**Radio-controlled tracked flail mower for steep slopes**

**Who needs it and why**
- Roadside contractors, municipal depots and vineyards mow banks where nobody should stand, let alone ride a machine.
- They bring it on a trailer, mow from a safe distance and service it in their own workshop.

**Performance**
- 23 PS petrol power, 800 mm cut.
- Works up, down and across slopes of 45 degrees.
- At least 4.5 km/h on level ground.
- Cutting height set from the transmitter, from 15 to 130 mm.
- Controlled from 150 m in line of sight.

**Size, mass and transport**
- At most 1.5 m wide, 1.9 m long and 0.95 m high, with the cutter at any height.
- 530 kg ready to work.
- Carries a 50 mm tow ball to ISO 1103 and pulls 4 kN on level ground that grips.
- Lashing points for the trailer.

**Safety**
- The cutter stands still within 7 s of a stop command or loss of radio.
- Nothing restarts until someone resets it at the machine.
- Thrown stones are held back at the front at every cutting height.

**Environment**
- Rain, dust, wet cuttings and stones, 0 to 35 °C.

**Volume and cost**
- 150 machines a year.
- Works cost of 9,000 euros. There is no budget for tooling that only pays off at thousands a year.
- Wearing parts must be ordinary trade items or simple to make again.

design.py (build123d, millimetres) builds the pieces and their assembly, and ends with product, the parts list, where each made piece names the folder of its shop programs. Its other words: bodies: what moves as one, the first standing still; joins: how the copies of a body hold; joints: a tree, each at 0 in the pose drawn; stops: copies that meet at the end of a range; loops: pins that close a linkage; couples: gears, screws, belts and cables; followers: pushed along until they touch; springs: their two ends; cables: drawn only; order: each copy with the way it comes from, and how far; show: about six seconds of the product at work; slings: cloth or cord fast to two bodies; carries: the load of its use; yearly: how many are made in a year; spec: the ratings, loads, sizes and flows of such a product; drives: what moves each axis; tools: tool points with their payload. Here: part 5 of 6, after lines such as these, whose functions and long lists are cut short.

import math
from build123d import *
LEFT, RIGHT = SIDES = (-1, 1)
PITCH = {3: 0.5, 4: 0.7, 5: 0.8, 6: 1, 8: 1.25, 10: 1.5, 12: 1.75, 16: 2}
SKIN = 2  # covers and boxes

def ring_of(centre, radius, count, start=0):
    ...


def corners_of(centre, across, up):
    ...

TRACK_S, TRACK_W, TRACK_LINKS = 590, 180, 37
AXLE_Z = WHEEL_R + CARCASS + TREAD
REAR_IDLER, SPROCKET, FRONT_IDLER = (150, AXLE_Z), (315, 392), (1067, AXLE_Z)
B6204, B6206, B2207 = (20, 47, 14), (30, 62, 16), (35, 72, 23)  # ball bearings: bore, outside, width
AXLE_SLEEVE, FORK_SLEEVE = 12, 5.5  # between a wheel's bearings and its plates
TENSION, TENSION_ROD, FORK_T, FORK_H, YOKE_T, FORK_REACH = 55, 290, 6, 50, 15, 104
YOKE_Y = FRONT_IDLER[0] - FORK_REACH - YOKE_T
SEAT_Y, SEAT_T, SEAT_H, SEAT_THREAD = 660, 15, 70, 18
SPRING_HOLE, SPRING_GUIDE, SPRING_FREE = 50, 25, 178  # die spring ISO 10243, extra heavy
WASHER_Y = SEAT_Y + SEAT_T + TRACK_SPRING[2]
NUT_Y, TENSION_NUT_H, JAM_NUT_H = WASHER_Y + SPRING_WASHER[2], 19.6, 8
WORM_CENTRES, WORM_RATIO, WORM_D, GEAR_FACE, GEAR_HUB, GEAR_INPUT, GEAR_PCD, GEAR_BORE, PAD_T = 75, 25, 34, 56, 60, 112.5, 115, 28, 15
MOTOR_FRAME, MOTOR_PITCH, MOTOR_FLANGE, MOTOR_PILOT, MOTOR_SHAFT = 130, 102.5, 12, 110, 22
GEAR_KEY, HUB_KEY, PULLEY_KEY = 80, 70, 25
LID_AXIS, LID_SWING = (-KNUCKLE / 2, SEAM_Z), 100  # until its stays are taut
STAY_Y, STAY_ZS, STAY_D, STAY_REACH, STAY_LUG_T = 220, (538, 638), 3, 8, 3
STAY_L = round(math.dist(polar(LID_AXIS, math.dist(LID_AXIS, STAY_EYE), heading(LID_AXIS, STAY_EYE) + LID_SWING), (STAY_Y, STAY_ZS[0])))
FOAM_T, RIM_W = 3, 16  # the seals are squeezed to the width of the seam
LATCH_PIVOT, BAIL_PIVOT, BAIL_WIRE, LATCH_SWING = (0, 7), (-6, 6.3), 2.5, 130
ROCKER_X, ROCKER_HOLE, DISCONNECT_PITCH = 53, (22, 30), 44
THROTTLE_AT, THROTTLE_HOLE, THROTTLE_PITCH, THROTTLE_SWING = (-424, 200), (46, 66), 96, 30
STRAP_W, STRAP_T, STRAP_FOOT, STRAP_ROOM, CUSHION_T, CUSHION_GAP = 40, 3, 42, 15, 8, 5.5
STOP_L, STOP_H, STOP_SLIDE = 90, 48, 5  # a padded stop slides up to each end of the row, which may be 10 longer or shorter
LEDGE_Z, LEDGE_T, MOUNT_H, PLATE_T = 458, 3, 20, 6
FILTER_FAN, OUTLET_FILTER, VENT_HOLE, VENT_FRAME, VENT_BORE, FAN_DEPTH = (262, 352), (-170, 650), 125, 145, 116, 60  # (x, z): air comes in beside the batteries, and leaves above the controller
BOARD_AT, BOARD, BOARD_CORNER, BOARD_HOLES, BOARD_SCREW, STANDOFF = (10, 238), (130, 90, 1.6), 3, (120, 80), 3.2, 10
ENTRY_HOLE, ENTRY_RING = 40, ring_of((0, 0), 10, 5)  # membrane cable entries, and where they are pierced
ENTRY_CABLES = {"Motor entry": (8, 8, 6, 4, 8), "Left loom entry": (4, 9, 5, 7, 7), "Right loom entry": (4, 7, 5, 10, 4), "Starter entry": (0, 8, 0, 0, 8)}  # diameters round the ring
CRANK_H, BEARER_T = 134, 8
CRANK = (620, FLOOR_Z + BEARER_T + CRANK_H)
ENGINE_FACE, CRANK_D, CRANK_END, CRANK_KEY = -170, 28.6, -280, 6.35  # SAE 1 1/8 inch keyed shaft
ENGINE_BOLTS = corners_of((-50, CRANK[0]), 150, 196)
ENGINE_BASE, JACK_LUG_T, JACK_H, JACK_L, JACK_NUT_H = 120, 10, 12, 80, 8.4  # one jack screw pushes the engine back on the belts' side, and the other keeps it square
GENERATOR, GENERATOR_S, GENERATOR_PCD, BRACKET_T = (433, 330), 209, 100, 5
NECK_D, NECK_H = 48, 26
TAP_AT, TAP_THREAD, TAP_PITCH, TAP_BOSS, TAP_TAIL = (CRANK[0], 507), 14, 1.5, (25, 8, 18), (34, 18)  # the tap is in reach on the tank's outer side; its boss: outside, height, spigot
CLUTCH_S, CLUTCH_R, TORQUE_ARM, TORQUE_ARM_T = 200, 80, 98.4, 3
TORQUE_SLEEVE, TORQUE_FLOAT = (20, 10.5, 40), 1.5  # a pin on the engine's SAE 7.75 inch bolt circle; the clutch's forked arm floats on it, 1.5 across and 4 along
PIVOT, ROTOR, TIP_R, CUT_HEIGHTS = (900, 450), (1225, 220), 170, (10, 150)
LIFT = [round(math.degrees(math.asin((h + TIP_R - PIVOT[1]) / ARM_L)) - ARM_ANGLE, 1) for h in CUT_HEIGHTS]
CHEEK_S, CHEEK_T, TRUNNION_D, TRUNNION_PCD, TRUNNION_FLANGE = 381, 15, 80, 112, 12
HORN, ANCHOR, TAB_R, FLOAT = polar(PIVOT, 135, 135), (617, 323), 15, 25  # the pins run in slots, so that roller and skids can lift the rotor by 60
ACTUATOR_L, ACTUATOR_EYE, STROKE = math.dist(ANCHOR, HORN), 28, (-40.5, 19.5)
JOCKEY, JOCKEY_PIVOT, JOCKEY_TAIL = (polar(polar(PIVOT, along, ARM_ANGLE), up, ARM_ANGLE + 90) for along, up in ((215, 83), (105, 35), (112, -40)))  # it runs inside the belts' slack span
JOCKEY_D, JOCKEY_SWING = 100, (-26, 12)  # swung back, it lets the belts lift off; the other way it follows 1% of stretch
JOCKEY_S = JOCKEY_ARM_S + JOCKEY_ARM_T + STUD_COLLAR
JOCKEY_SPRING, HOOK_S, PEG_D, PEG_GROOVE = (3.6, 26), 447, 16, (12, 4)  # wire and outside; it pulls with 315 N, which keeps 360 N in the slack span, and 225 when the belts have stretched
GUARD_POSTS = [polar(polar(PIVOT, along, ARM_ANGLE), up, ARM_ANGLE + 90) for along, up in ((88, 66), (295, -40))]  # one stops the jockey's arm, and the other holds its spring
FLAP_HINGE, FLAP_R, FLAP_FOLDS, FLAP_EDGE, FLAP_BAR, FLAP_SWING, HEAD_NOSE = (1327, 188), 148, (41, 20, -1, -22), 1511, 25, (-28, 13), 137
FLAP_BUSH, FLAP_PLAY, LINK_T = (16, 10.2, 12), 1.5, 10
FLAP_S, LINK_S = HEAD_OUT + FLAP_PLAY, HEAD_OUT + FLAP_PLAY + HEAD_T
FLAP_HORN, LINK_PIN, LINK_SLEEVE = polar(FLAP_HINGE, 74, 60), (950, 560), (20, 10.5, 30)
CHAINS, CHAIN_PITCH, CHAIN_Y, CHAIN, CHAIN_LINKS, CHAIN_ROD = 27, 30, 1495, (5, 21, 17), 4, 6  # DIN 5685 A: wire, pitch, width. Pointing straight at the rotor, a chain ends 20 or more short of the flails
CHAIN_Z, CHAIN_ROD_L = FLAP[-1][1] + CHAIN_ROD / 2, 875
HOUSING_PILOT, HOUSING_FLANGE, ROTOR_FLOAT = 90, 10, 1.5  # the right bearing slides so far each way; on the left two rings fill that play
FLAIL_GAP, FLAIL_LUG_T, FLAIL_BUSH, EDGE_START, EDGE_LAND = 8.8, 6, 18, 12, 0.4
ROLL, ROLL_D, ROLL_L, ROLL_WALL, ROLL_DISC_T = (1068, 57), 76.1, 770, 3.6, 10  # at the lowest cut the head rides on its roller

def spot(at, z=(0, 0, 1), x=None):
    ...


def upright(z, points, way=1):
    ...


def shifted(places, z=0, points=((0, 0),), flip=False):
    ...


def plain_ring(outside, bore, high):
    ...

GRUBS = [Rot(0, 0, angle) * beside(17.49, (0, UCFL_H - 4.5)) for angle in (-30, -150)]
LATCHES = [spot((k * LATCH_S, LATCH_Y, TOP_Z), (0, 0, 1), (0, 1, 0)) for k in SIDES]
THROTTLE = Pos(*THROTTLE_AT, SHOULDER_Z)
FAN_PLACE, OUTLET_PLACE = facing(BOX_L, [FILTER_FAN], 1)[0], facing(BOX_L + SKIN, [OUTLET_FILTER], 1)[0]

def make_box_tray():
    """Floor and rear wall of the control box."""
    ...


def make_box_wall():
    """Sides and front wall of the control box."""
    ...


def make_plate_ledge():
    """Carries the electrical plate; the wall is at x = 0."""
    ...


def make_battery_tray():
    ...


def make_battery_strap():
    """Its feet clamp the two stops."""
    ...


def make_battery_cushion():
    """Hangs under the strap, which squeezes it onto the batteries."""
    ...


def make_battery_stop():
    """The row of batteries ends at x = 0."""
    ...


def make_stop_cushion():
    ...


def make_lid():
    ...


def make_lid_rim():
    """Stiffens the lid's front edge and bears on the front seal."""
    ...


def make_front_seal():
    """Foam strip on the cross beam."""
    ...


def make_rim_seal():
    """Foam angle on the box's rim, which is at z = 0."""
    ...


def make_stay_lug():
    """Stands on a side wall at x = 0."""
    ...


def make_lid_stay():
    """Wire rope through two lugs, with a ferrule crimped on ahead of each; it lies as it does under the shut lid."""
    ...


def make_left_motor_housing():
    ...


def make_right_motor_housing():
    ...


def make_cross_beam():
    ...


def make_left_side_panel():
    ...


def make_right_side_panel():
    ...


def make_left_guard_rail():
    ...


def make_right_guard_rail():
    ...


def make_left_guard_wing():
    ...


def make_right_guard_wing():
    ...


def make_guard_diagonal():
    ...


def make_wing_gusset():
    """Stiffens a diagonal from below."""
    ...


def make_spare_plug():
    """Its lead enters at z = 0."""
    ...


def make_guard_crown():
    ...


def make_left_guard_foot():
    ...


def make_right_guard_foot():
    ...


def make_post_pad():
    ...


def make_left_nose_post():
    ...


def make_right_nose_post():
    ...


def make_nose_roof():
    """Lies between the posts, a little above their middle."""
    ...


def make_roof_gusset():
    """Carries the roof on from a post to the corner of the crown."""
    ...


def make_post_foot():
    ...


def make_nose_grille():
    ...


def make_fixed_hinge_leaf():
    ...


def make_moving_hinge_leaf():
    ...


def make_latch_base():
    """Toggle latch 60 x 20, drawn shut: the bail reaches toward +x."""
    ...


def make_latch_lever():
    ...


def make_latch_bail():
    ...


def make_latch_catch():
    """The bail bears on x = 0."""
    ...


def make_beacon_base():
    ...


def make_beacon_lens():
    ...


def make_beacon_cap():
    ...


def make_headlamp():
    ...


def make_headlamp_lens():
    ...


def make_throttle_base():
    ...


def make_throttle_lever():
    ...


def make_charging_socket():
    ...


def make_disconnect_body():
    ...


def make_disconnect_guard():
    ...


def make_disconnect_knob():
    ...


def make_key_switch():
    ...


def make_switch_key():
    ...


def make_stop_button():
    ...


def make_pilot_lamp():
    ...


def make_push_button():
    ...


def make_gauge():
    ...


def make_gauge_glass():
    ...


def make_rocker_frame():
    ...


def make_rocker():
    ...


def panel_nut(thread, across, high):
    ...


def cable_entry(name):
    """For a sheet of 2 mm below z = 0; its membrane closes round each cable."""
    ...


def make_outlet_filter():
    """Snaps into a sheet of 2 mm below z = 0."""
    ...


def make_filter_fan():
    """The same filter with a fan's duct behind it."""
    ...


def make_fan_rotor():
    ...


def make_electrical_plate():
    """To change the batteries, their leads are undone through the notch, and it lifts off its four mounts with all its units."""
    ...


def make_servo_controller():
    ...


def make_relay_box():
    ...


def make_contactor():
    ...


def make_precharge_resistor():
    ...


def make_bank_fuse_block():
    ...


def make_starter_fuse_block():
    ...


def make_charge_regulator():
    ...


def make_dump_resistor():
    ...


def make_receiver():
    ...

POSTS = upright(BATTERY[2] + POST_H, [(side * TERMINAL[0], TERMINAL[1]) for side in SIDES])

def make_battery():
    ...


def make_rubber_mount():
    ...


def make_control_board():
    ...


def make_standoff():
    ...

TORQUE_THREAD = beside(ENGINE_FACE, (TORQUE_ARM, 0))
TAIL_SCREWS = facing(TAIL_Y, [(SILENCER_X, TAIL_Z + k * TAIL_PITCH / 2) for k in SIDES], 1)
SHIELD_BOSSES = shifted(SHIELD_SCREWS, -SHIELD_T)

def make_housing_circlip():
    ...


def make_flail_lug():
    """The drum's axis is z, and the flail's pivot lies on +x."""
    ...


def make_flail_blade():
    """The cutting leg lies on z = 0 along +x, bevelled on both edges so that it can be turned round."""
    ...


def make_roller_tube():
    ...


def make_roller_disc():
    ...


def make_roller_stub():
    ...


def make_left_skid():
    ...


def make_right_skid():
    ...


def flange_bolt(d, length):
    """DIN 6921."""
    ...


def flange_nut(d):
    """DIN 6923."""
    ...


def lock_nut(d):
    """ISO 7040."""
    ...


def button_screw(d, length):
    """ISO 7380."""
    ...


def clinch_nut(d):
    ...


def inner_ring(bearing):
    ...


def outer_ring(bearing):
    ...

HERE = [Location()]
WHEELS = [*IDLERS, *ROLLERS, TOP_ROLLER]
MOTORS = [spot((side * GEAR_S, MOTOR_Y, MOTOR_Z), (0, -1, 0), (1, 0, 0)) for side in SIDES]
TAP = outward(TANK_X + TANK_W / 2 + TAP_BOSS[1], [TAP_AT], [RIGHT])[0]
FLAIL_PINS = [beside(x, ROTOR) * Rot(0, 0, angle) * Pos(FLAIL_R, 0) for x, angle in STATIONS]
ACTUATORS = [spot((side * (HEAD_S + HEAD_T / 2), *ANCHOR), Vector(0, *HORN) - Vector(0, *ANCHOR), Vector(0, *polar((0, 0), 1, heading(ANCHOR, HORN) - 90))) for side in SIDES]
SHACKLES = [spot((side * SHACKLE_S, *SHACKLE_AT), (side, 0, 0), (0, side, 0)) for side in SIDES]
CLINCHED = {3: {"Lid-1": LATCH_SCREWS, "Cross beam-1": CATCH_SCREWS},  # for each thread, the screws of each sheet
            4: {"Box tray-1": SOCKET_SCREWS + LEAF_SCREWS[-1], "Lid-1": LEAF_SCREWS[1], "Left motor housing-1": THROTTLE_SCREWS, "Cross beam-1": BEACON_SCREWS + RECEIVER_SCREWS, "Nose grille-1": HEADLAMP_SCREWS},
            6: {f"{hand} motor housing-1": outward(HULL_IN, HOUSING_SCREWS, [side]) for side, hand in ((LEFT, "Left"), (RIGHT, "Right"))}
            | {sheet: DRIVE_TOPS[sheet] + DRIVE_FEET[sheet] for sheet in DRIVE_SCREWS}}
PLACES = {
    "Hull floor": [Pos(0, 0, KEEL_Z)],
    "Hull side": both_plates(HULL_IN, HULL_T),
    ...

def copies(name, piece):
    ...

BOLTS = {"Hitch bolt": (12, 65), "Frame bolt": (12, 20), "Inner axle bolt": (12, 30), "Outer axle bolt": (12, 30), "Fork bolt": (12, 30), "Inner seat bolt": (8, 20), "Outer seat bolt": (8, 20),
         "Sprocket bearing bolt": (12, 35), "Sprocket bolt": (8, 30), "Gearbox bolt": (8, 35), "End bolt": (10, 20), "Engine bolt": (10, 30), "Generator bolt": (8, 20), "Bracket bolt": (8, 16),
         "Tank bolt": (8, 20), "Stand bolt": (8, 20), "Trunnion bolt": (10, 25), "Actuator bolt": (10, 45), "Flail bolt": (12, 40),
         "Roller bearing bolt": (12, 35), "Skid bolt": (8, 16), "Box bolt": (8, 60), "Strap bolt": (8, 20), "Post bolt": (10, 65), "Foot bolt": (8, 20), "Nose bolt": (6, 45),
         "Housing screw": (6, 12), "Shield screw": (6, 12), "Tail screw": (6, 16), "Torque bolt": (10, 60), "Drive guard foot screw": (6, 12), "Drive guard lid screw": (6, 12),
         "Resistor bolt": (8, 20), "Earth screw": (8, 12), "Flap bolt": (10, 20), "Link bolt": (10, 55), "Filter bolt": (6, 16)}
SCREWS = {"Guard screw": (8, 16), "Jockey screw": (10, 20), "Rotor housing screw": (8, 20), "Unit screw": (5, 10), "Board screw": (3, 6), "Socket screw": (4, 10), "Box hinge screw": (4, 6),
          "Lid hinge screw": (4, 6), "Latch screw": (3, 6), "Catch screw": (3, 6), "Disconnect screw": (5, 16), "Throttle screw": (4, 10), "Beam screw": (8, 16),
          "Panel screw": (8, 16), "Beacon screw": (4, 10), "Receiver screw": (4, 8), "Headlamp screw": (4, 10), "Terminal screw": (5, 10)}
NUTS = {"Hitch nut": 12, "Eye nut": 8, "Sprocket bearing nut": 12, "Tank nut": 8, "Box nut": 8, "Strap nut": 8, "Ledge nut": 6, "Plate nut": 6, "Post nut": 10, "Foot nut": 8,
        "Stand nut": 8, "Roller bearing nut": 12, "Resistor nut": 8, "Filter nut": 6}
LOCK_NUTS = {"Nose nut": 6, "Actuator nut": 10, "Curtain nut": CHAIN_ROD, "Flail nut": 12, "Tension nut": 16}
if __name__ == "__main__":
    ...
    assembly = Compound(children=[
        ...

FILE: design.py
        *copies("Rotor bearing inner ring", inner_ring(B2207)),  # Rotor bearing inner ring
        *copies("Rotor bearing outer ring", outer_ring(B2207)),  # Rotor bearing outer ring
        *copies("Housing circlip", make_housing_circlip()),  # Housing circlip
        *copies("Locating ring", plain_ring(B2207[1] - 0.2, 64, ROTOR_FLOAT)),  # Locating ring
        *copies("Rotor housing screw", button_screw(*SCREWS["Rotor housing screw"])),  # Rotor housing screw
        *copies("Flail lug", make_flail_lug()),  # Flail lug
        *copies("Flail blade", make_flail_blade()),  # Flail blade
        *copies("Flail bush", plain_ring(FLAIL_BUSH, 12.2, FLAIL_GAP)),  # Flail bush
        *copies("Flail bolt", flange_bolt(*BOLTS["Flail bolt"])),  # Flail bolt
        *copies("Flail nut", lock_nut(LOCK_NUTS["Flail nut"])),  # Flail nut
        *copies("Roller tube", make_roller_tube()),  # Roller tube
        *copies("Roller disc", make_roller_disc()),  # Roller disc
        *copies("Roller stub", make_roller_stub()),  # Roller stub
        *copies("Roller bearing bolt", flange_bolt(*BOLTS["Roller bearing bolt"])),  # Roller bearing bolt
        *copies("Roller bearing nut", flange_nut(NUTS["Roller bearing nut"])),  # Roller bearing nut
        *copies("Left skid", make_left_skid()),  # Left skid
        *copies("Right skid", make_right_skid()),  # Right skid
        *copies("Skid bolt", flange_bolt(*BOLTS["Skid bolt"])),  # Skid bolt
        *copies("Box tray", make_box_tray()),  # Box tray
        *copies("Box wall", make_box_wall()),  # Box wall
        *copies("Plate ledge", make_plate_ledge()),  # Plate ledge
        *copies("Battery tray", make_battery_tray()),  # Battery tray
        *copies("Box bolt", flange_bolt(*BOLTS["Box bolt"])),  # Box bolt
        *copies("Box nut", flange_nut(NUTS["Box nut"])),  # Box nut
        *copies("Battery", make_battery()),  # Battery
        *copies("Battery stop", make_battery_stop()),  # Battery stop
        *copies("Stop cushion", make_stop_cushion()),  # Stop cushion
        *copies("Battery strap", make_battery_strap()),  # Battery strap
        *copies("Battery cushion", make_battery_cushion()),  # Battery cushion
        *copies("Strap bolt", flange_bolt(*BOLTS["Strap bolt"])),  # Strap bolt
        *copies("Strap nut", flange_nut(NUTS["Strap nut"])),  # Strap nut
        *copies("Rubber mount", make_rubber_mount()),  # Rubber mount
        *copies("Ledge nut", flange_nut(NUTS["Ledge nut"])),  # Ledge nut
        *copies("Plate nut", flange_nut(NUTS["Plate nut"])),  # Plate nut
        *copies("Electrical plate", make_electrical_plate()),  # Electrical plate
        *copies("Servo controller", make_servo_controller()),  # Servo controller
        *copies("Relay box", make_relay_box()),  # Relay box
        *copies("Contactor", make_contactor()),  # Contactor
        *copies("Precharge resistor", make_precharge_resistor()),  # Precharge resistor
        *copies("Bank fuse block", make_bank_fuse_block()),  # Bank fuse block
        *copies("Starter fuse block", make_starter_fuse_block()),  # Starter fuse block
        *copies("Terminal screw", button_screw(*SCREWS["Terminal screw"])),  # Terminal screw
        *copies("Charge regulator", make_charge_regulator()),  # Charge regulator
        *copies("Dump resistor", make_dump_resistor()),  # Dump resistor
        *copies("Resistor bolt", flange_bolt(*BOLTS["Resistor bolt"])),  # Resistor bolt
        *copies("Resistor nut", flange_nut(NUTS["Resistor nut"])),  # Resistor nut
        *copies("Unit screw", button_screw(*SCREWS["Unit screw"])),  # Unit screw
        *copies("Standoff", make_standoff()),  # Standoff
        *copies("Control board", make_control_board()),  # Control board
        *copies("Board screw", button_screw(*SCREWS["Board screw"])),  # Board screw
        *copies("Motor entry", cable_entry("Motor entry")),  # Motor entry
        *copies("Left loom entry", cable_entry("Left loom entry")),  # Left loom entry
        *copies("Right loom entry", cable_entry("Right loom entry")),  # Right loom entry
        *copies("Starter entry", cable_entry("Starter entry")),  # Starter entry
        *copies("Filter fan", make_filter_fan()),  # Filter fan
        *copies("Fan rotor", make_fan_rotor()),  # Fan rotor
        *copies("Outlet filter", make_outlet_filter()),  # Outlet filter
        *copies("Charging socket", make_charging_socket()),  # Charging socket
        *copies("Starter battery socket", make_charging_socket()),  # Starter battery socket
        *copies("Socket screw", button_screw(*SCREWS["Socket screw"])),  # Socket screw
        *copies("Lid", make_lid()),  # Lid
        *copies("Lid rim", make_lid_rim()),  # Lid rim
        *copies("Front seal", make_front_seal()),  # Front seal
        *copies("Rim seal", make_rim_seal()),  # Rim seal
        *copies("Stay lug", make_stay_lug()),  # Stay lug
        *copies("Lid stay", make_lid_stay()),  # Lid stay
        *copies("Fixed hinge leaf", make_fixed_hinge_leaf()),  # Fixed hinge leaf
        *copies("Moving hinge leaf", make_moving_hinge_leaf()),  # Moving hinge leaf
        *copies("Box hinge screw", button_screw(*SCREWS["Box hinge screw"])),  # Box hinge screw
        *copies("Lid hinge screw", button_screw(*SCREWS["Lid hinge screw"])),  # Lid hinge screw
        *copies("Latch base", make_latch_base()),  # Latch base
        *copies("Latch lever", make_latch_lever()),  # Latch lever
        *copies("Latch bail", make_latch_bail()),  # Latch bail
        *copies("Latch screw", button_screw(*SCREWS["Latch screw"])),  # Latch screw
        *copies("Latch catch", make_latch_catch()),  # Latch catch
        *copies("Catch screw", button_screw(*SCREWS["Catch screw"])),  # Catch screw
        *copies("Disconnect switch", make_disconnect_body()),  # Disconnect switch
        *copies("Disconnect guard", make_disconnect_guard()),  # Disconnect guard
        *copies("Disconnect knob", make_disconnect_knob()),  # Disconnect knob
        *copies("Disconnect screw", button_screw(*SCREWS["Disconnect screw"])),  # Disconnect screw
        *copies("Key switch", make_key_switch()),  # Key switch
        *copies("Switch key", make_switch_key()),  # Switch key
        *copies("Emergency stop button", make_stop_button()),  # Emergency stop button
        *copies("Switch nut", panel_nut(22, 27, 5)),  # Switch nut
        *copies("Pilot lamp", make_pilot_lamp()),  # Pilot lamp
        *copies("Lamp nut", panel_nut(8, 11, 2.5)),  # Lamp nut
        *copies("Push button", make_push_button()),  # Push button
        *copies("Button nut", panel_nut(19, 22, 3)),  # Button nut
        *copies("Gauge", make_gauge()),  # Gauge
        *copies("Gauge glass", make_gauge_glass()),  # Gauge glass
        *copies("Gauge nut", plain_ring(64, 52, 12)),  # Gauge nut
        *copies("Light switch", make_rocker_frame()),  # Light switch
        *copies("Light switch rocker", make_rocker()),  # Light switch rocker
        *copies("Left motor housing", make_left_motor_housing()),  # Left motor housing
        *copies("Right motor housing", make_right_motor_housing()),  # Right motor housing
        *copies("Clinch nut M3", clinch_nut(3)),  # Clinch nut M3
        *copies("Clinch nut M4", clinch_nut(4)),  # Clinch nut M4
        *copies("Clinch nut M6", clinch_nut(6)),  # Clinch nut M6
        *copies("Housing screw", flange_bolt(*BOLTS["Housing screw"])),  # Housing screw
        *copies("Throttle base", make_throttle_base()),  # Throttle base
        *copies("Throttle lever", make_throttle_lever()),  # Throttle lever
        *copies("Throttle screw", button_screw(*SCREWS["Throttle screw"])),  # Throttle screw
        *copies("Cross beam", make_cross_beam()),  # Cross beam
        *copies("Beam screw", button_screw(*SCREWS["Beam screw"])),  # Beam screw
        *copies("Beacon base", make_beacon_base()),  # Beacon base
        *copies("Beacon lens", make_beacon_lens()),  # Beacon lens
        *copies("Beacon cap", make_beacon_cap()),  # Beacon cap
        *copies("Beacon screw", button_screw(*SCREWS["Beacon screw"])),  # Beacon screw
        *copies("Radio receiver", make_receiver()),  # Radio receiver
        *copies("Receiver screw", button_screw(*SCREWS["Receiver screw"])),  # Receiver screw
        *copies("Left side panel", make_left_side_panel()),  # Left side panel
        *copies("Right side panel", make_right_side_panel()),  # Right side panel
        *copies("Panel screw", button_screw(*SCREWS["Panel screw"])),  # Panel screw
        *copies("Left guard foot", make_left_guard_foot()),  # Left guard foot
        *copies("Right guard foot", make_right_guard_foot()),  # Right guard foot
        *copies("Left guard rail", make_left_guard_rail()),  # Left guard rail
        *copies("Right guard rail", make_right_guard_rail()),  # Right guard rail
        *copies("Left guard wing", make_left_guard_wing()),  # Left guard wing
        *copies("Right guard wing", make_right_guard_wing()),  # Right guard wing
        *copies("Guard diagonal", make_guard_diagonal()),  # Guard diagonal
        *copies("Wing gusset", make_wing_gusset()),  # Wing gusset
        *copies("Spare plug", make_spare_plug()),  # Spare plug
        *copies("Guard crown", make_guard_crown()),  # Guard crown
        *copies("Post pad", make_post_pad()),  # Post pad
        *copies("Left nose post", make_left_nose_post()),  # Left nose post
        *copies("Right nose post", make_right_nose_post()),  # Right nose post
        *copies("Nose roof", make_nose_roof()),  # Nose roof
        *copies("Roof gusset", make_roof_gusset()),  # Roof gusset
        *copies("Post foot", make_post_foot()),  # Post foot
        *copies("Post bolt", flange_bolt(*BOLTS["Post bolt"])),  # Post bolt
        *copies("Post nut", flange_nut(NUTS["Post nut"])),  # Post nut
        *copies("Foot bolt", flange_bolt(*BOLTS["Foot bolt"])),  # Foot bolt
        *copies("Foot nut", flange_nut(NUTS["Foot nut"])),  # Foot nut
        *copies("Nose grille", make_nose_grille()),  # Nose grille
        *copies("Nose bolt", flange_bolt(*BOLTS["Nose bolt"])),  # Nose bolt
        *copies("Nose nut", lock_nut(LOCK_NUTS["Nose nut"])),  # Nose nut
        *copies("Headlamp", make_headlamp()),  # Headlamp
        *copies("Headlamp lens", make_headlamp_lens()),  # Headlamp lens
        *copies("Headlamp screw", button_screw(*SCREWS["Headlamp screw"])),  # Headlamp screw
    ])


# The product

def every(*names, side=0, at=None):
    """The copies of these pieces: all, those on one side, or those on the axis through (y, z)."""
    near = lambda p: side * p.X >= 0 and (at is None or math.dist((p.Y, p.Z), at) < 1)
    return [f"{name}-{k + 1}" for name in names for k, place in enumerate(PLACES[name]) if near(place.position)]


def one(name, side=0, at=None):
    return every(name, side=side, at=at)[0]


def clinched(sheet):
    """The clinch nuts of one sheet."""
    hosts = {d: [host for host, places in sheets.items() for _ in places] for d, sheets in CLINCHED.items()}
    return [f"Clinch nut M{d}-{k + 1}" for d in hosts for k, host in enumerate(hosts[d]) if host == sheet]


def place_of(copy):
    name, _, number = copy.rpartition("-")
    return PLACES[name][int(number) - 1]


def way_of(place, axis=(0, 0, 1)):
    return [round(v, 5) + 0.0 for v in (place * Pos(axis)).position - place.position]


def point(place, *at):
    return [round(v, 3) for v in (place * Pos(*at)).position]


def made(material, finish, *names):
    return {name: {"folder": name.lower().replace(" ", "_"), "material": material, "finish": finish} for name in names}


def bought(title, finish, material, threads=None, **grams):
    """The parts of one bought unit, with their masses; threads and other finishes by part."""
    parts = {name.replace("_", " "): mass for name, mass in grams.items()}
    return {name: {"bought": title, "finish": finish[name] if isinstance(finish, dict) else finish, "material": material, "grams": mass, **({"threads": threads[name]} if name in (threads or {}) else {})}
            for name, mass in parts.items()}


def thread(d, start, end, places=HERE, male=False, pitch=None):
    return [{"male": male, "d": d, "pitch": pitch or PITCH[d], "from": point(at, 0, 0, start), "to": point(at, 0, 0, end)} for at in places]


S235, S355, C45, DC01, STAINLESS = "mild steel S235", "structural steel S355", "steel C45", "steel DC01", "stainless steel 304"
BLACK, ORANGE, GREY, ZINC, STEEL = "#0c0d0e paint", "#e8301c paint", "#74787e paint", "zinc steel", "bright steel"
PLASTIC, RED = "black plastic", "#d8243c plastic"

TAPS_OF_GEARBOX = (thread(8, 0, -20, [at for k in SIDES for at in upright(k * GEAR_FACE, ring_of((0, 0), GEAR_PCD / 2, 4, 45), k)])
                   + thread(8, 0, -16, shifted([spot((-GEAR_INPUT, WORM_CENTRES, 0), (-1, 0, 0), (0, 0, 1))], 0, corners_of((0, 0), MOTOR_PITCH, MOTOR_PITCH))))

PIECES = {
    **made(S235, BLACK, "Hull floor", "Hull side", "Rear crossbar", "Middle crossbar", "Front crossbar", "Crush tube", "Gearbox pad", "Engine bearer", "Eye lug", "Generator bracket", "Tank stand", "Plate ledge", "Battery strap",
           "Stay lug", "Jack lug", "Recoil tube", "Battery stop"),
    **made(S355, BLACK, "Track carrier", "Carrier flange", "Pivot plate", "Actuator anchor", "Shackle lug", "Hitch plate", "Hitch jaw", "Inner frame plate", "Outer frame plate", "Frame rib", "Idler hub", "Idler disc", "Fork arm",
           "Fork yoke", "Spring seat", "Sprocket flange", "Sprocket hub", "Rotor drum", "Rotor disc", "Driven stub", "Idle stub", "Flail lug", "Roller tube", "Roller disc", "Roller stub", "Left skid", "Right skid",
           "Jockey arm", "Jockey hub", "Spring peg", "Flap link"),
    **made(DC01, BLACK, "Box tray", "Box wall", "Battery tray", "Lid", "Lid rim", "Left motor housing", "Right motor housing", "Nose grille", "Guard cover", "Guard rim", "Drive guard side", "Drive guard front", "Stand web"),
    **made(DC01, ORANGE, "Cross beam", "Left side panel", "Right side panel"),
    **made(S235, ORANGE, "Left guard foot", "Right guard foot", "Left guard rail", "Right guard rail", "Left guard wing", "Right guard wing", "Guard diagonal", "Guard crown", "Post pad", "Left nose post", "Right nose post",
           "Nose roof", "Roof gusset", "Wing gusset", "Post foot", "Head crossbar", "Guard post", "Slot filler", "Flap bar"),
    **made(S355, ORANGE, "Left head plate", "Right head plate", "Arm boss", "Hood", "Intake flap", "Flap cheek"),
    **made(DC01, GREY, "Tank shell", "Inner tank side", "Outer tank side"),
    **made(S235, GREY, "Tank base", "Filler neck", "Tap boss", "Tank upright"),
    **made(C45, ZINC, "Frame spacer", "Wheel axle", "Fork axle", "Jackshaft trunnion", "Plain trunnion", "Jockey stud", "Jockey pulley", "Rotor bearing housing", "Input pulley", "Head pulley"),
    **made(C45, BLACK, "Road roller"),
    **made("alloy steel 42CrMo4", ZINC, "Sprocket shaft", "Jackshaft"),
    **made("alloy steel 42CrMo4", BLACK, "Flail blade"),
    **made("wear steel 450 HB", BLACK, "Sprocket disc"),
    **made("phosphor bronze", "bronze", "Arm bush", "Fork slider"),
    **made(STAINLESS, "stainless steel", "Heat shield", "Tail flange", "Tail pipe", "Drive guard lid"),
    **made("aluminium 5052-H32", "aluminium", "Electrical plate"),
    **made("FR4", "green", "Control board"),

    **{name: {"bought": f"serrated hex flange bolt M{d} x {length}, class 10.9, zinc flake, DIN 6921" + ", thread lock" * (name in ("End bolt", "Flap bolt", "Link bolt")), "material": "steel, class 10.9", "finish": ZINC,
              "grams": round(0.0062 * d * d * (length + 2.8 * d), 1), "threads": thread(d, -max(length - 2 * d - 6, 0), -length, male=True)} for name, (d, length) in BOLTS.items()},
    **{name: {"bought": f"serrated flange nut M{d}, class 10, zinc plated, DIN 6923", "material": "steel, class 10", "finish": ZINC, "grams": round(0.0125 * d ** 3, 1), "threads": thread(d, 0, d)} for name, d in NUTS.items()},
    **{name: {"bought": f"ISO7380 M{d}x{length} {'nylon patch' if d < 6 else 'thread lock'}", "finish": "blackened steel" if "hinge" in name else ZINC}
       for name, (d, length) in SCREWS.items()},  # the small ones pass through plastics that liquid thread lock would crack
    **{name: {"bought": f"ISO7040 M{d}"} for name, d in LOCK_NUTS.items()},
    **{name: {"bought": "ISO4026 M6x5"} for name in ("Sprocket grub screw", "Roller grub screw")},
    "Motor screw": {"bought": "ISO4762 M8x25"},
    "Tension rod": {"bought": f"ROD M16x{TENSION_ROD}"},
    "Jam nut": {"bought": "ISO4035 M16"},
    "Jack screw": {"bought": f"ISO4017 M10x{JACK_L}"},
    "Jack nut": {"bought": "ISO4032 M10"},
    "Curtain rod": {"bought": f"ROD M{CHAIN_ROD}x{CHAIN_ROD_L}"},
    **{f"Clinch nut M{d}": {"bought": f"CLINCH M{d}"} for d in CLINCHED},
    **{name: {"bought": "hexagon weld nut M8, DIN 929, unplated", "material": "mild steel", "finish": finish, "grams": 5.3, "threads": thread(8, -0.9, 5.6)}
       for name, finish in (("Hull weld nut", BLACK), ("Bracket weld nut", BLACK), ("Upright weld nut", GREY))},
    **bought("sealed ball bearing 6204-2RS, 20 x 47 x 14", STEEL, "bearing steel 100Cr6", Wheel_bearing_inner_ring=35, Wheel_bearing_outer_ring=71, Jockey_bearing_inner_ring=35, Jockey_bearing_outer_ring=71),
    **bought(f"spacer sleeve 20.2 x 26 x {AXLE_SLEEVE}, zinc-plated", ZINC, "steel", Axle_sleeve=20),
    **bought(f"spacer sleeve 20.2 x 26 x {FORK_SLEEVE}, zinc-plated", ZINC, "steel", Fork_sleeve=9),
    **bought("sealed ball bearing 6206-2RS C3, 30 x 62 x 16", STEEL, "bearing steel 100Cr6", Jackshaft_bearing_inner_ring=65, Jackshaft_bearing_outer_ring=135),
    **bought("sealed self-aligning ball bearing 2207-2RS, 35 x 72 x 23", STEEL, "bearing steel 100Cr6", Rotor_bearing_inner_ring=140, Rotor_bearing_outer_ring=270),
    **bought(f"spacer sleeve 10.5 x 20 x {TORQUE_SLEEVE[2]}, zinc-plated", ZINC, "steel", Torque_sleeve=71),
    **bought(f"spacer sleeve 10.5 x 20 x {LINK_SLEEVE[2]}, zinc-plated", ZINC, "steel", Link_sleeve=54),
    **bought("two-bolt flange bearing UCFL205 with sealed insert", {"Flange bearing housing": "green paint", "Flange bearing inner ring": STEEL}, "cast iron and bearing steel",
             {"Flange bearing inner ring": thread(6, -0.6, -5, GRUBS)}, Flange_bearing_housing=535, Flange_bearing_inner_ring=86),
    **bought(f"parallel key DIN 6885 A 8 x 7 x {GEAR_KEY}", STEEL, C45, Gearbox_key=34),
    **bought(f"parallel key DIN 6885 A 8 x 7 x {HUB_KEY}", STEEL, C45, Sprocket_key=30),
    **bought(f"parallel key DIN 6885 A 8 x 7 x {PULLEY_KEY}", STEEL, C45, Pulley_key=10),
    **bought("shaft end washer 10.5 x 40 x 4, hardened to 45 HRC, zinc flake", ZINC, "steel", End_washer=37),
    **bought("hardened spacer bush 12.2 x 18 x 8.8 for flails", STEEL, "hardened steel", Flail_bush=9.5),
    **bought("hardened spacer bush 10.2 x 16 x 12", STEEL, "hardened steel", Flap_bush=11),
    **bought(f"die spring ISO 10243, extra heavy, {SPRING_HOLE} x {SPRING_GUIDE}, free length {SPRING_FREE}, 215 N/mm", "yellow paint", "spring steel", Track_spring=1250),
    **bought("hardened thick washer 17 x 45 x 6, DIN 6340, zinc-plated", ZINC, "steel", Spring_washer=64),
    **bought("extension spring with hooks, wire 3.6, outside 26, 30 coils, free length 150, 5.1 N/mm, initial tension 85 N", ZINC, "spring steel", Jockey_spring=180),
    **bought("flanged sintered bush 20 x 26 x 15, flange 32 x 3", "bronze", "sintered bronze", Jockey_bush=27),
    "Jockey circlip": {"bought": "external circlip 20 x 1.2, DIN 471", "finish": "blackened steel", "material": "spring steel", "grams": 1.3},
    **bought("internal circlip 72 x 2.5, DIN 472", "blackened steel", "spring steel", Housing_circlip=21),
    **bought(f"shim ring 64 x 72 x {ROTOR_FLOAT} for bearing housings", STEEL, "steel", Locating_ring=10),
    "R clip": {"bought": "R-clip 4 mm, DIN 11024, zinc-plated", "finish": ZINC, "material": "spring steel", "grams": 18, "flexible": True},
    **{name: {"bought": f"push-in membrane cable entry IP65, hole {ENTRY_HOLE}, for 2 mm sheet, pierced for cables of {', '.join(str(d) for d in sorted(sizes) if d)}", "finish": "black rubber",
              "material": "rubber NBR", "grams": 9, "flexible": True} for name, sizes in ENTRY_CABLES.items()},
    **bought("snap-in filter fan 12 V 7 W, 60 m3/h, IP54, cut-out 125 x 125", PLASTIC, "ABS", Filter_fan=480, Fan_rotor=120),
    **bought("snap-in outlet filter IP54, cut-out 125 x 125", PLASTIC, "ABS", Outlet_filter=130),
    **bought("hitch pin 22 mm with a 50 mm tow ball, ISO 1103", BLACK, "forged steel", Ball_pin=1050),
    **bought("bow shackle 11 mm with screw pin, 1.5 t", {"Shackle bow": ZINC, "Shackle pin": "#c81e32 paint"}, "forged steel",
             {"Shackle bow": thread(12, -18, -6), "Shackle pin": thread(12, -6, -20, male=True)}, Shackle_bow=140, Shackle_pin=55),
    **bought("eye bolt M8, DIN 580, zinc-plated", ZINC, "forged steel", {"Eye bolt": thread(8, 0, -16, male=True)}, Eye_bolt=60),
    **bought(f"link chain DIN 5685 A 5 x 21, {CHAIN_LINKS} links, zinc-plated", ZINC, "mild steel", Curtain_chain=41),
    **bought("rubber track 180 x 72 x 37, with steel cords and core bars", "black rubber", "rubber NR", Rubber_track=34000),
    **bought("cogged wedge belt XPA 1032, 12.7 x 10, matched set", "black rubber", "rubber EPDM", Engine_belt=110),
    **bought("cogged wedge belt XPA 1257, 12.7 x 10, matched set", "black rubber", "rubber EPDM", Rotor_belt=135),
    **bought("cogged V-belt AX25, 13 x 8, pitch length 668", "black rubber", "rubber CR", Generator_belt=70),
    **bought("worm gearbox size 75, ratio 25, hollow shaft 28, synthetic oil bath with lip seals", {"Gearbox case": "aluminium", "Worm wheel": "bronze", "Worm": STEEL}, "aluminium, bronze and steel",
             {"Gearbox case": TAPS_OF_GEARBOX}, Gearbox_case=5000, Worm_wheel=2700, Worm=1300),
    **bought("brushless servo motor, 130 frame, 48 V 1800 W, 11.5 N m, 1500 rpm rated and 3300 at most, with encoder and 16 N m spring brake",
             {"Motor stator": BLACK, "Motor rotor": STEEL, "Motor brake": "aluminium", "Motor encoder": PLASTIC}, "aluminium and steel", Motor_stator=5400, Motor_rotor=3000, Motor_brake=1400, Motor_encoder=150),
    **bought("V-twin petrol engine 764 cc, 17 kW at 3600 rpm, electric start, 12 V 20 A charging coil, with silencer and a pulse fuel pump that lifts 0.6 m",
             {"Engine block": "aluminium", "Fan cover": PLASTIC, "Air cleaner": "#565a62 plastic", "Fuel pump": PLASTIC, "Crankshaft": STEEL, "Silencer": "#3a3a3e paint"}, "aluminium and steel",
             {"Engine block": thread(10, 0, 28, upright(-CRANK_H, [(x, y - CRANK[0]) for x, y in ENGINE_BOLTS]) + [TORQUE_THREAD]), "Crankshaft": thread(10, -CRANK_END, -CRANK_END - 30),
              "Silencer": thread(6, 0, -14, TAIL_SCREWS + SHIELD_BOSSES)}, Engine_block=31000, Fan_cover=1800, Air_cleaner=1400, Fuel_pump=90, Crankshaft=14000, Silencer=4500),
    **bought("electromagnetic clutch-brake 12 V 4.5 A, 270 N m, spring brake 12 N m, bore 28.6, three SPA grooves", ZINC, "steel", Clutch_hub=3900, Clutch_field=2200),
    **bought("V-belt pulley 110, one A groove, bore 28.6 with keyway", "blackened steel", "cast iron", Crank_pulley=1100),
    **bought("permanent-magnet generator 56 V 2500 W, on two sealed ball bearings, with pulley", {"Generator": "aluminium", "Generator rotor": STEEL}, "aluminium and steel",
             {"Generator": thread(8, 0, 18, upright(0, ring_of((0, 0), GENERATOR_PCD / 2, 4, 45)))}, Generator=4200, Generator_rotor=3300),
    **bought("vented fuel cap M48 x 2", PLASTIC, "PA6", {"Fuel cap": thread(NECK_D, 11, NECK_H, pitch=2)}, Fuel_cap=45),
    **bought("petrol tap M14 x 1.5 with strainer, FKM seals and 8 mm hose tail", {"Fuel tap": ZINC, "Fuel tap lever": PLASTIC}, "zinc", {"Fuel tap": thread(TAP_THREAD, 0, -12, male=True, pitch=TAP_PITCH)},
             Fuel_tap=60, Fuel_tap_lever=20),
    **bought("in-line petrol filter, 50 micron, 8 mm hose tails, metal case with lug", ZINC, "zinc steel", Fuel_filter=60),
    **bought("electric linear actuator 12 V 8 A, 6000 N, 5 mm/s, stroke 60, self-locking, with end switches and potentiometer", {"Actuator case": "aluminium", "Actuator rod": "chrome"}, "aluminium and steel",
             Actuator_case=1350, Actuator_rod=470),
    **bought("sealed lead-acid battery 12 V 20 Ah", PLASTIC, "ABS", {"Battery": thread(5, 0, -10, POSTS)}, Battery=6300),
    **bought(f"self-adhesive foam strip {STRAP_W} x {CUSHION_T}", "black rubber", "EPDM foam", Battery_cushion=18),
    **bought(f"self-adhesive foam pad {STOP_L - 6} x {STRAP_W} x {CUSHION_T}", "black rubber", "EPDM foam", Stop_cushion=4),
    **bought("two-channel brushless servo controller 48 V, 2 x 90 A, 2 x 130 A peak, with brake outputs and a 40 A braking chopper", "aluminium", "aluminium", Servo_controller=2000),
    **bought("relay and fuse box 12 V, nine relays of 40 A with flyback diodes, two of them for 60 V", PLASTIC, "PA6", Relay_box=500),
    **bought("contactor 48 V 200 A, coil 12 V, with an NC mirror contact", PLASTIC, "PA6", Contactor=450),
    **bought("aluminium-clad precharge resistor 33 ohm 100 W", "aluminium", "aluminium", Precharge_resistor=240),
    **bought("battery terminal fuse block 58 V, with fuses of 150, 60, 15 and 2 A", PLASTIC, "PA6", Bank_fuse_block=150),
    **bought("battery terminal fuse block 32 V, with fuses of 150, 30 and 15 A", PLASTIC, "PA6", Starter_fuse_block=130),
    **bought("rectifier and charge regulator 56 V 45 A, with battery current sensor, charging limited to 6 A", "aluminium", "aluminium", Charge_regulator=480),
    **bought("aluminium-clad braking resistor 1.5 ohm 1500 W, IP65, with thermal switch", "aluminium", "aluminium", Dump_resistor=4000),
    **bought("radio receiver 2.4 GHz, 5 V, SBUS output, IP65", PLASTIC, "ASA", Radio_receiver=70),
    **bought("rubber buffer A 20 x 20, M6 studs", "black rubber", "rubber NR", {"Rubber mount": thread(6, 0, -15, male=True) + thread(6, MOUNT_H, MOUNT_H + 15, male=True)}, Rubber_mount=18),
    **bought("hexagon standoff M3 x 10, male and female", "brass", "brass", {"Standoff": thread(3, 0, -6, male=True) + thread(3, STANDOFF, STANDOFF - 7)}, Standoff=2.2),
    **bought("flanged charging socket 48 V with flap, keyed, three poles, 30 A, IP65", PLASTIC, "PA6", Charging_socket=70),
    **bought("flanged charging socket 12 V with flap, keyed, two poles, 30 A, IP65", PLASTIC, "PA6", Starter_battery_socket=70),
    **bought(f"self-adhesive foam strip 10 x {FOAM_T}", "black rubber", "EPDM foam", Front_seal=5),
    **bought(f"self-adhesive foam angle 5 x 11 x {FOAM_T}", "black rubber", "EPDM foam", Rim_seal=8),
    "Lid stay": {"bought": f"coated wire rope {STAY_D} mm, {STAY_L} between two crimped ferrules, 2 kN", "finish": PLASTIC, "material": "steel wire rope", "grams": 14, "flexible": True},
    **bought("hinge 72 x 50, steel, black", BLACK, "steel", Fixed_hinge_leaf=33, Moving_hinge_leaf=28),
    **bought("spring-wire toggle latch 60 x 20, zinc steel, 500 N", ZINC, "zinc steel", Latch_base=4.6, Latch_lever=6.6, Latch_bail=3.1),
    **bought("catch plate for toggle latch 60, 20 wide, zinc steel, 600 N", ZINC, "zinc steel", Latch_catch=2.5),
    **bought("emergency disconnect switch 80 V 250 A, with an auxiliary contact of 5 A that opens first", PLASTIC, "PA6", {"Disconnect switch": thread(12, 40, 20, male=True) + thread(5, 0, -14, upright(-SKIN, [(0, k * DISCONNECT_PITCH / 2) for k in SIDES]))}, Disconnect_switch=500),
    **bought("mushroom knob 58 mm, M12, for the disconnect switch", RED, "PA6", {"Disconnect knob": thread(12, 22, 41)}, Disconnect_knob=50),
    **bought("guard collar for a 60 mm mushroom knob", "#f09614 plastic", "PA6", Disconnect_guard=60),
    **bought("key switch 22 mm, 12 V 20 A", {"Key switch": RED, "Switch key": "chrome"}, "zinc", {"Key switch": thread(22, 0, -45, male=True, pitch=1)}, Key_switch=70, Switch_key=10),
    **bought("mushroom emergency stop for a 22 mm hole, head 40, two NC contacts 10 A", RED, "PA6", {"Emergency stop button": thread(22, 0, -50, male=True, pitch=1)}, Emergency_stop_button=60),
    **bought("pilot lamp 8 mm, LED 12 V", "chrome", "brass", {"Pilot lamp": thread(8, 0, -24, male=True, pitch=0.75)}, Pilot_lamp=6),
    **bought("metal push button 19 mm, 12 V 3 A, IP65", "stainless steel", "stainless steel", {"Push button": thread(19, 0, -32, male=True, pitch=1)}, Push_button=22),
    **bought("round digital gauge 52 mm, 9 to 60 V, volts or hours, IP67", {"Gauge": PLASTIC, "Gauge glass": "#9fb0cc plastic"}, "PC", {"Gauge": thread(52, 0, -46, male=True, pitch=2)}, Gauge=75, Gauge_glass=4),
    **bought("rocker switch 31 x 25, 12 V 16 A, snap-in", {"Light switch": PLASTIC, "Light switch rocker": RED}, "PA6", Light_switch=12, Light_switch_rocker=3),
    **bought("panel nut M22 x 1", ZINC, "zinc steel", {"Switch nut": thread(22, 0, 5, pitch=1)}, Switch_nut=9),
    **bought("panel nut M8 x 0.75", ZINC, "zinc steel", {"Lamp nut": thread(8, 0, 2.5, pitch=0.75)}, Lamp_nut=1),
    **bought("panel nut M19 x 1", ZINC, "zinc steel", {"Button nut": thread(19, 0, 3, pitch=1)}, Button_nut=3),
    **bought("knurled ring nut M52 x 2", PLASTIC, "PA6", {"Gauge nut": thread(52, 0, 12, pitch=2)}, Gauge_nut=14),
    **bought("throttle control with friction lever and Bowden cable", {"Throttle base": PLASTIC, "Throttle lever": "#f26a1e plastic"}, "PA6", Throttle_base=110, Throttle_lever=50),
    **bought("amber LED beacon 12 V 10 W, IP67", {"Beacon base": PLASTIC, "Beacon lens": "#ff8a00 plastic", "Beacon cap": "#2a2d32 plastic"}, "PC", Beacon_base=170, Beacon_lens=35, Beacon_cap=75),
    **bought("sealed two-pole plug 12 V 10 A", "white plastic", "PA6", Spare_plug=7),
    **bought("LED headlamp 12 V 18 W, IP67", {"Headlamp": BLACK, "Headlamp lens": "clear"}, "aluminium", Headlamp=210, Headlamp_lens=10),
}

PIECES["Fork yoke"]["threads"] = thread(16, 0, YOKE_T)
PIECES["Jack lug"]["threads"] = thread(10, 0, JACK_LUG_T)
PIECES["Tap boss"]["threads"] = thread(TAP_THREAD, -4, TAP_BOSS[1], pitch=TAP_PITCH)

X, Y, Z = [1, 0, 0], [0, 1, 0], [0, 0, 1]
NUT_TURNS = round((YOKE_Y - JAM_NUT_H - NUT_Y - TENSION_NUT_H) * 360 / PITCH[16])
HANDS = {LEFT: "left", RIGHT: "right"}
WHEEL_NAMES = dict(zip(WHEELS, ["rear idler", "front idler", "rear roller", "middle roller", "front roller", "top roller"]))
BOX_LUGS, LID_LUGS = every("Stay lug")[:2], every("Stay lug")[2:]
BODIES, JOINTS, JOINS, COUPLES, FOLLOWERS, STOPS, LOOPS, SPRINGS, DRIVES = {"hull": []}, [], [], [], [], [], [], [], []


def joint(name, on, members, at, axis=X, kind="hinge", body=None, **more):
    BODIES[body or name] = members
    JOINTS.append({"name": name, "type": kind, "on": on, "moves": body or name, "at": list(at), "axis": axis, **more})


def join(how, firsts, seconds):
    """Joins each first copy to its second."""
    JOINS.extend([a, b, how] for a, b in zip(firsts, seconds * len(firsts) if len(seconds) == 1 else seconds, strict=True))


# Welds are MIG, those of the tank and the tail pipe TIG; those of the crush tubes are dressed flush.
join("weld", every("Hull side", "Rear crossbar", "Middle crossbar", "Front crossbar", "Track carrier", "Pivot plate", "Actuator anchor", "Engine bearer"), ["Hull floor-1"])
join("weld", every("Shackle lug", "Eye lug"), ["Rear crossbar-1"])
join("weld", every("Crush tube"), every("Rear crossbar") * 4 + every("Middle crossbar") * 2 + every("Front crossbar") * 2)
join("weld", every("Pivot plate"), ["Front crossbar-1"])
join("weld", every("Gearbox pad"), every("Hull side"))
join("weld", every("Carrier flange"), every("Track carrier") * 2)
join("weld", every("Hitch jaw"), ["Hitch plate-1"])
join("weld", every("Jack lug"), every("Engine bearer"))
join("weld", every("Recoil tube"), every("Spring seat"))  # in a jig, with a fillet of 3 all round behind the seat; the spring's side stays flat
join("weld", every("Frame rib"), every("Inner frame plate", "Outer frame plate"))  # fillets of 4 on both sides, with the plate clamped flat
join("weld", every("Box wall", "Battery tray"), ["Box tray-1"])
join("weld", every("Plate ledge"), ["Box wall-1"])
join("weld", every("Inner tank side", "Outer tank side", "Tank base", "Filler neck"), ["Tank shell-1"])
join("weld", every("Inner tank side", "Outer tank side"), ["Tank base-1"])
join("weld", ["Tank upright-1", "Upright weld nut-1", "Tap boss-1"], ["Inner tank side-1", "Tank upright-1", "Outer tank side-1"])
join("weld", every("Stand web"), ["Tank stand-1"])
join("weld", ["Tail pipe-1", "Guard rim-1"], ["Tail flange-1", "Guard cover-1"])
join("weld", every("Idler disc", "Sprocket flange"), every("Idler hub", "Sprocket hub"))
join("weld", every("Left head plate", "Right head plate", "Head crossbar"), ["Hood-1"])
join("weld", every("Left head plate", "Right head plate"), ["Head crossbar-1"])
join("weld", every("Arm boss"), every("Left head plate", "Right head plate"))
join("weld", every("Flap cheek", "Flap bar"), ["Intake flap-1"])
join("weld", every("Flap cheek"), ["Flap bar-1"])
join("weld", every("Guard post"), ["Left head plate-1"])
join("weld", every("Jockey hub", "Spring peg"), ["Jockey arm-1"])
join("weld", every("Rotor disc", "Flail lug"), ["Rotor drum-1"])
join("weld", every("Driven stub", "Idle stub", "Roller stub"), every("Rotor disc", "Roller disc"))
join("weld", every("Roller disc"), ["Roller tube-1"])
join("weld", every("Guard diagonal", "Post pad", "Roof gusset"), ["Guard crown-1"])
join("weld", every("Wing gusset"), every("Guard diagonal"))
join("weld", every("Bracket weld nut"), ["Generator bracket-1"])
join("weld", ["Lid rim-1", *LID_LUGS], ["Lid-1"])
join("weld", BOX_LUGS, ["Box wall-1"])
for sheet in {**CLINCHED[4], **CLINCHED[6]}:
    join("press", clinched(sheet), [sheet])
join("press", every("Arm bush"), every("Arm boss"))
join("press", every("Gearbox key", "Sprocket key"), every("Sprocket shaft") * 2)
join("press", every("Pulley key"), ["Jackshaft-1", "Jackshaft-1", "Driven stub-1"])
join("press", every("Jackshaft bearing inner ring"), ["Jackshaft-1"])
join("press", every("Jackshaft bearing outer ring"), ["Jackshaft trunnion-1"])
join("press", every("Jockey bearing outer ring"), ["Jockey pulley-1"])
join("press", every("Jockey bush"), ["Jockey hub-1"])
join("press", every("Rotor bearing inner ring"), every("Driven stub", "Idle stub"))
join("rests", every("Curtain chain"), ["Curtain rod-1"])  # the rod is threaded through each top link, above a slot in the flap; the other links swing, short of the flails
join("rests", ["Ball pin-1"], ["Hitch jaw-2"])
join("glue", every("Battery cushion", "Stop cushion", "Front seal", "Rim seal"), every("Battery strap", "Battery stop", "Cross beam", "Box wall"))
join("snap", ["R clip-1"], ["Ball pin-1"])
join("snap", every("Housing circlip"), every("Rotor bearing housing"))
join("snap", every(*ENTRY_CABLES, "Filter fan"), ["Box wall-1"])
join("snap", ["Light switch-1", "Outlet filter-1"], ["Lid-1", "Cross beam-1"])
join("snap", every("Jockey circlip"), every("Jockey stud"))

ON_SHAFT, ON_STUD, ON_PIN = ("Input pulley", "Head pulley", "End washer", "End bolt"), ("Jockey stud", "Jockey circlip", "Jockey screw"), ("Flap bush", "Flap bolt")
joint("head lift", "hull", every("Left head plate", "Right head plate", "Hood", "Head crossbar", "Slot filler", "Arm boss", "Arm bush", "Rotor bearing housing", "Rotor bearing outer ring", "Housing circlip", "Locating ring",
                                 "Rotor housing screw", "Roller bearing bolt", "Roller bearing nut", "Left skid", "Right skid", "Skid bolt", "Rotor belt", "Jockey spring", "Guard cover", "Guard rim", "Guard post", "Guard screw")
      + every("Flange bearing housing", at=ROLL) + every(*ON_STUD, at=JOCKEY_PIVOT) + every(*ON_PIN, at=FLAP_HINGE), (0, *PIVOT), body="head", range=LIFT)
joint("intake flap", "head", every("Intake flap", "Flap bar", "Flap cheek", "Curtain chain", "Curtain rod", "Curtain nut") + every(*ON_PIN, at=FLAP_HORN), (0, *FLAP_HINGE), range=list(FLAP_SWING))
joint("flap link", "hull", ["Flap link-1"], (LINK_S + FLAP_BUSH[2] / 2, *LINK_PIN), range=[-10, 20])
LOOPS += [{"between": ["flap link", "intake flap"], "at": [LINK_S + FLAP_BUSH[2] / 2, *FLAP_HORN], "axis": X}]
# The rotor turns as the wheels do going forward. After welding it is balanced to G16 with beads on the drum, which are left undrawn
joint("flail rotor", "head", every("Rotor drum", "Rotor disc", "Driven stub", "Idle stub", "Rotor bearing inner ring", "Flail lug", "Flail bush", "Flail bolt", "Flail nut") + every(*ON_SHAFT, at=ROTOR) + ["Pulley key-3"], (0, *ROTOR))
for k, blade in enumerate(every("Flail blade")):
    joint(f"flail {k + 1}", "flail rotor", [blade], point(FLAIL_PINS[k // 2], 0, 0, 0), slack=True)
joint("ground roller", "head", every("Roller tube", "Roller disc", "Roller stub", "Roller grub screw") + every("Flange bearing inner ring", at=ROLL), (0, *ROLL))
joint("jockey arm", "head", every("Jockey arm", "Jockey hub", "Jockey bush", "Spring peg", "Jockey bearing inner ring") + every(*ON_STUD, at=JOCKEY), (-JOCKEY_S, *JOCKEY_PIVOT), range=[JOCKEY_SWING[0], 0])
joint("jockey", "jockey arm", every("Jockey pulley", "Jockey bearing outer ring"), (-JOCKEY_S, *JOCKEY))
SPRINGS += [{"copy": "Jockey spring-1", "from": ["jockey arm", [-HOOK_S, *JOCKEY_TAIL]], "to": ["head", [-HOOK_S, *GUARD_POSTS[1]]]}]
STOPS += [{"joint": "jockey arm", "at": JOCKEY_SWING[0], "between": ["Jockey arm-1", "Guard post-1"]}, {"joint": "jockey arm", "at": 0, "between": ["Jockey pulley-1", "Rotor belt-1"]}]
joint("jackshaft", "hull", every("Jackshaft", "Jackshaft bearing inner ring") + every(*ON_SHAFT, at=PIVOT) + ["Pulley key-1", "Pulley key-2"], (-CHEEK_S, *PIVOT))
# The clutch is drawn engaged; without current its brake stops the flails within 5 s, while the generator's pulley turns on with the crankshaft
joint("crankshaft", "hull", every("Crankshaft", "Crank pulley", "Clutch hub") + every(*ON_SHAFT, at=CRANK), (0, *CRANK))
FIELD_PLAY = round(math.degrees(TORQUE_FLOAT / TORQUE_ARM), 2)
joint("clutch field", "hull", ["Clutch field-1"], (-CLUTCH_S, *CRANK), range=[-FIELD_PLAY, FIELD_PLAY], holds_by="load")
joint("generator", "hull", ["Generator rotor-1"], (-GENERATOR_S, *GENERATOR))
joint("fan", "hull", ["Fan rotor-1"], point(FAN_PLACE, 0, 0, -FAN_DEPTH / 2), Y)
COUPLES += [{"follows": "jackshaft", "drive": "flail rotor", "between": ["Head pulley-1", "Head pulley-2"], "belt": "Rotor belt-1"},
            {"follows": "jockey", "drive": "flail rotor", "between": ["Jockey pulley-1", "Head pulley-2"], "belt": "Rotor belt-1"},
            {"follows": "crankshaft", "drive": "jackshaft", "between": ["Clutch hub-1", "Input pulley-1"], "belt": "Engine belt-1"},
            {"follows": "generator", "drive": "crankshaft", "between": ["Generator rotor-1", "Crank pulley-1"], "belt": "Generator belt-1"}]
DRIVES += [{"joint": "flail rotor", "by": ["Engine block-1", "Crankshaft-1"], "rated": 52, "peak": 58, "speed": 17280, "brake": True},
           {"joint": "head lift", "by": ["Actuator case-1", "Actuator rod-1"], "rated": 1500, "peak": 1600, "speed": 2, "brake": True}]  # both actuators lift together, on a lever of 132 or more; one is named

joint("lid", "hull", clinched("Lid-1") + LID_LUGS
      + every("Lid", "Lid rim", "Moving hinge leaf", "Lid hinge screw", "Latch base", "Latch screw", "Disconnect switch", "Disconnect guard", "Disconnect knob", "Disconnect screw", "Key switch", "Switch key",
                           "Emergency stop button", "Switch nut", "Pilot lamp", "Lamp nut", "Push button", "Button nut", "Gauge", "Gauge glass", "Gauge nut", "Light switch", "Light switch rocker"),
      (0, *LID_AXIS), range=[0, LID_SWING], holds_by="hand", after={f"{hand} latch": LATCH_SWING for hand in HANDS.values()})
joint("throttle", "hull", ["Throttle lever-1"], point(THROTTLE, 0, 0, -6), range=[-THROTTLE_SWING, THROTTLE_SWING], holds_by=["Throttle lever-1", "Throttle base-1"])
joint("fuel tap", "hull", ["Fuel tap lever-1"], point(TAP, 0, 0, TAP_TAIL[1]), range=[0, 90], holds_by=["Fuel tap lever-1", "Fuel tap-1"])

# To tension it, turn the nut until its washer stands 11 ahead of the spanner window's rear edge, and so of the recoil tube. The spring then keeps 2 kN in the slack run and follows the stretch; all of its recoil frees 21 of track,
# and it takes 37 to ride over a tooth. The range listed is the nut's, which lets the track come off
for k, (side, hand) in enumerate(HANDS.items()):
    x, drive, track = side * TRACK_S, f"{hand} sprocket", one("Rubber track", side)
    joint(drive, "hull", every("Sprocket disc", "Sprocket flange", "Sprocket bolt", "Sprocket hub", "Sprocket shaft", "Gearbox key", "Sprocket key", "Sprocket grub screw", "Worm wheel", side=side) + every("Flange bearing inner ring", *ON_SHAFT, side=side, at=SPROCKET), (x, *SPROCKET))
    joint(f"{hand} motor", "hull", every("Motor rotor", "Worm", side=side), point(MOTORS[k], 0, 0, 0), Y)
    joint(f"{hand} tensioner", "hull", every("Fork arm", "Fork yoke", "Fork axle", "Fork sleeve", "Fork slider", "Fork bolt", "Tension rod", "Jam nut", side=side) + every("Wheel bearing inner ring", side=side, at=FRONT_IDLER),
          (x, *FRONT_IDLER), Y, "slide", range=[-TENSION, 0], after={f"{hand} tension nut": NUT_TURNS}, holds_by=[one("Spring washer", side), one("Track spring", side)])
    joint(f"{hand} tension nut", f"{hand} tensioner", every("Tension nut", "Spring washer", side=side), (x, NUT_Y, AXLE_Z), Y, "screw", pitch=PITCH[16], range=[0, NUT_TURNS])
    SPRINGS += [{"copy": one("Track spring", side), "from": ["hull", [x, SEAT_Y + SEAT_T, AXLE_Z]], "to": [f"{hand} tension nut", [x, WASHER_Y, AXLE_Z]]}]
    COUPLES += [{"follows": f"{hand} motor", "drive": drive, "ratio": WORM_RATIO, "between": [one("Worm", side), one("Worm wheel", side)], "unit": True}]
    STOPS += [{"joint": f"{hand} tensioner", "at": -TENSION, "between": [one("Fork slider", side), one("Inner frame plate", side)]},
              {"joint": f"{hand} tensioner", "at": 0, "between": [one("Idler disc", side, FRONT_IDLER), track]}]
    DRIVES += [{"joint": drive, "by": every("Motor stator", "Motor rotor", side=side), "rated": 230, "peak": 320, "speed": 790, "brake": True}]  # the worm passes on 81%; rated torque holds up to 360 degrees a second
    for at, wheel in WHEEL_NAMES.items():
        parts = every("Idler disc", "Road roller", "Idler hub", side=side, at=at)
        joint(f"{hand} {wheel}", f"{hand} tensioner" if at == FRONT_IDLER else "hull", parts + every("Wheel bearing outer ring", side=side, at=at), (x, *at))
        join("press", every("Wheel bearing outer ring", side=side, at=at), parts[-1:])
        COUPLES += [{"follows": f"{hand} {wheel}", "drive": drive, "between": [parts[0], one("Sprocket disc", side)], "belt": track}]
    joint(f"{hand} shackle", "hull", every("Shackle bow", "Shackle pin", side=side), point(SHACKLES[k], 0, 0, 0), slack=True)
    pins = lambda at: every("Actuator bolt", "Actuator nut", side=side, at=at)
    joint(f"{hand} actuator swing", "hull", [one("Actuator case", side)] + pins(ANCHOR), point(ACTUATORS[k], 0, 0, 0), range=[-10, 10])
    joint(f"{hand} actuator stroke", f"{hand} actuator swing", [one("Actuator rod", side)] + pins(HORN), point(ACTUATORS[k], 0, 0, 0), way_of(ACTUATORS[k]), "slide", range=list(STROKE))
    LOOPS += [{"between": [f"{hand} actuator stroke", "head"], "at": point(ACTUATORS[k], 0, 0, ACTUATOR_L), "axis": X}]
    joint(f"{hand} latch", "lid", [one("Latch lever", side)], point(LATCHES[k], LATCH_PIVOT[0], 0, LATCH_PIVOT[1]), way_of(LATCHES[k], Y), range=[0, LATCH_SWING], holds_by=[one("Latch bail", side), one("Latch catch", side)])
    joint(f"{hand} bail", f"{hand} latch", [one("Latch bail", side)], point(LATCHES[k], BAIL_PIVOT[0], 0, BAIL_PIVOT[1]), X, range=[0, 140])
    FOLLOWERS += [{"joint": f"{hand} bail", "between": [one("Latch bail", side), *every("Latch catch", "Catch screw", side=side), "Cross beam-1", "Lid-1"], "toward": -1}]
    chain = [f"{hand.title()} guard {part}-1" for part in ("foot", "rail", "wing")] + [one("Guard diagonal", side)]
    join("weld", chain[:-1], chain[1:])
    join("weld", [one("Post pad", side), f"Roof gusset-{k + 1}", "Nose roof-1", "Post foot-1"], [f"{hand.title()} nose post-1"])
    join("weld", every("Rear crossbar", "Middle crossbar", "Front crossbar"), [one("Hull side", side)])
    join("weld", every("Fork arm", side=side), [one("Fork yoke", side)])
    join("weld", every("Hull weld nut", side=side), [one("Hull side", side)])


# Order of assembly

UP, DOWN, AHEAD, BEHIND = Z, [0, 0, -1], Y, [0, -1, 0]


def put(copies, way=None, travel=60):
    return [{"put": copies, **({"from": way, "travel": travel} if way else {})}]


def axial(copies, travel=0, way=1):
    """Steps that bring copies in along their own z, one step for each direction. A screw travels its length."""
    steps = {}
    for copy in copies:
        steps.setdefault(tuple(way_of(place_of(copy), (0, 0, way))), []).append(copy)
    name = copies[0].rpartition("-")[0]
    return [{"put": names, "from": list(way), "travel": travel or {**BOLTS, **SCREWS}.get(name, (0, 22))[1] + 2} for way, names in steps.items()]


def fasten(*names, **which):
    return [step for name in names for step in axial(every(name, **which))]

def singly(*names, travel=0, **which):
    """One to a step, where there is room for the hand beside each."""
    return [step for copy in every(*names, **which) for step in axial([copy], travel)]


def sidled(name, lift, aside):
    """Each copy comes down beside its place, so far further out, and moves across to where it is lift above it."""
    return [{"put": [copy], "path": [[0, 0, lift], [side * aside, 0, 0], [0, 0, 600]]} for side in SIDES for copy in every(name, side=side)]


def group(name, *steps):
    return [{"group": name, "steps": sum(steps, [])}]


def fitted(name, way, travel, *steps):
    return group(name, *steps) + put([f"@{name}"], way, travel)
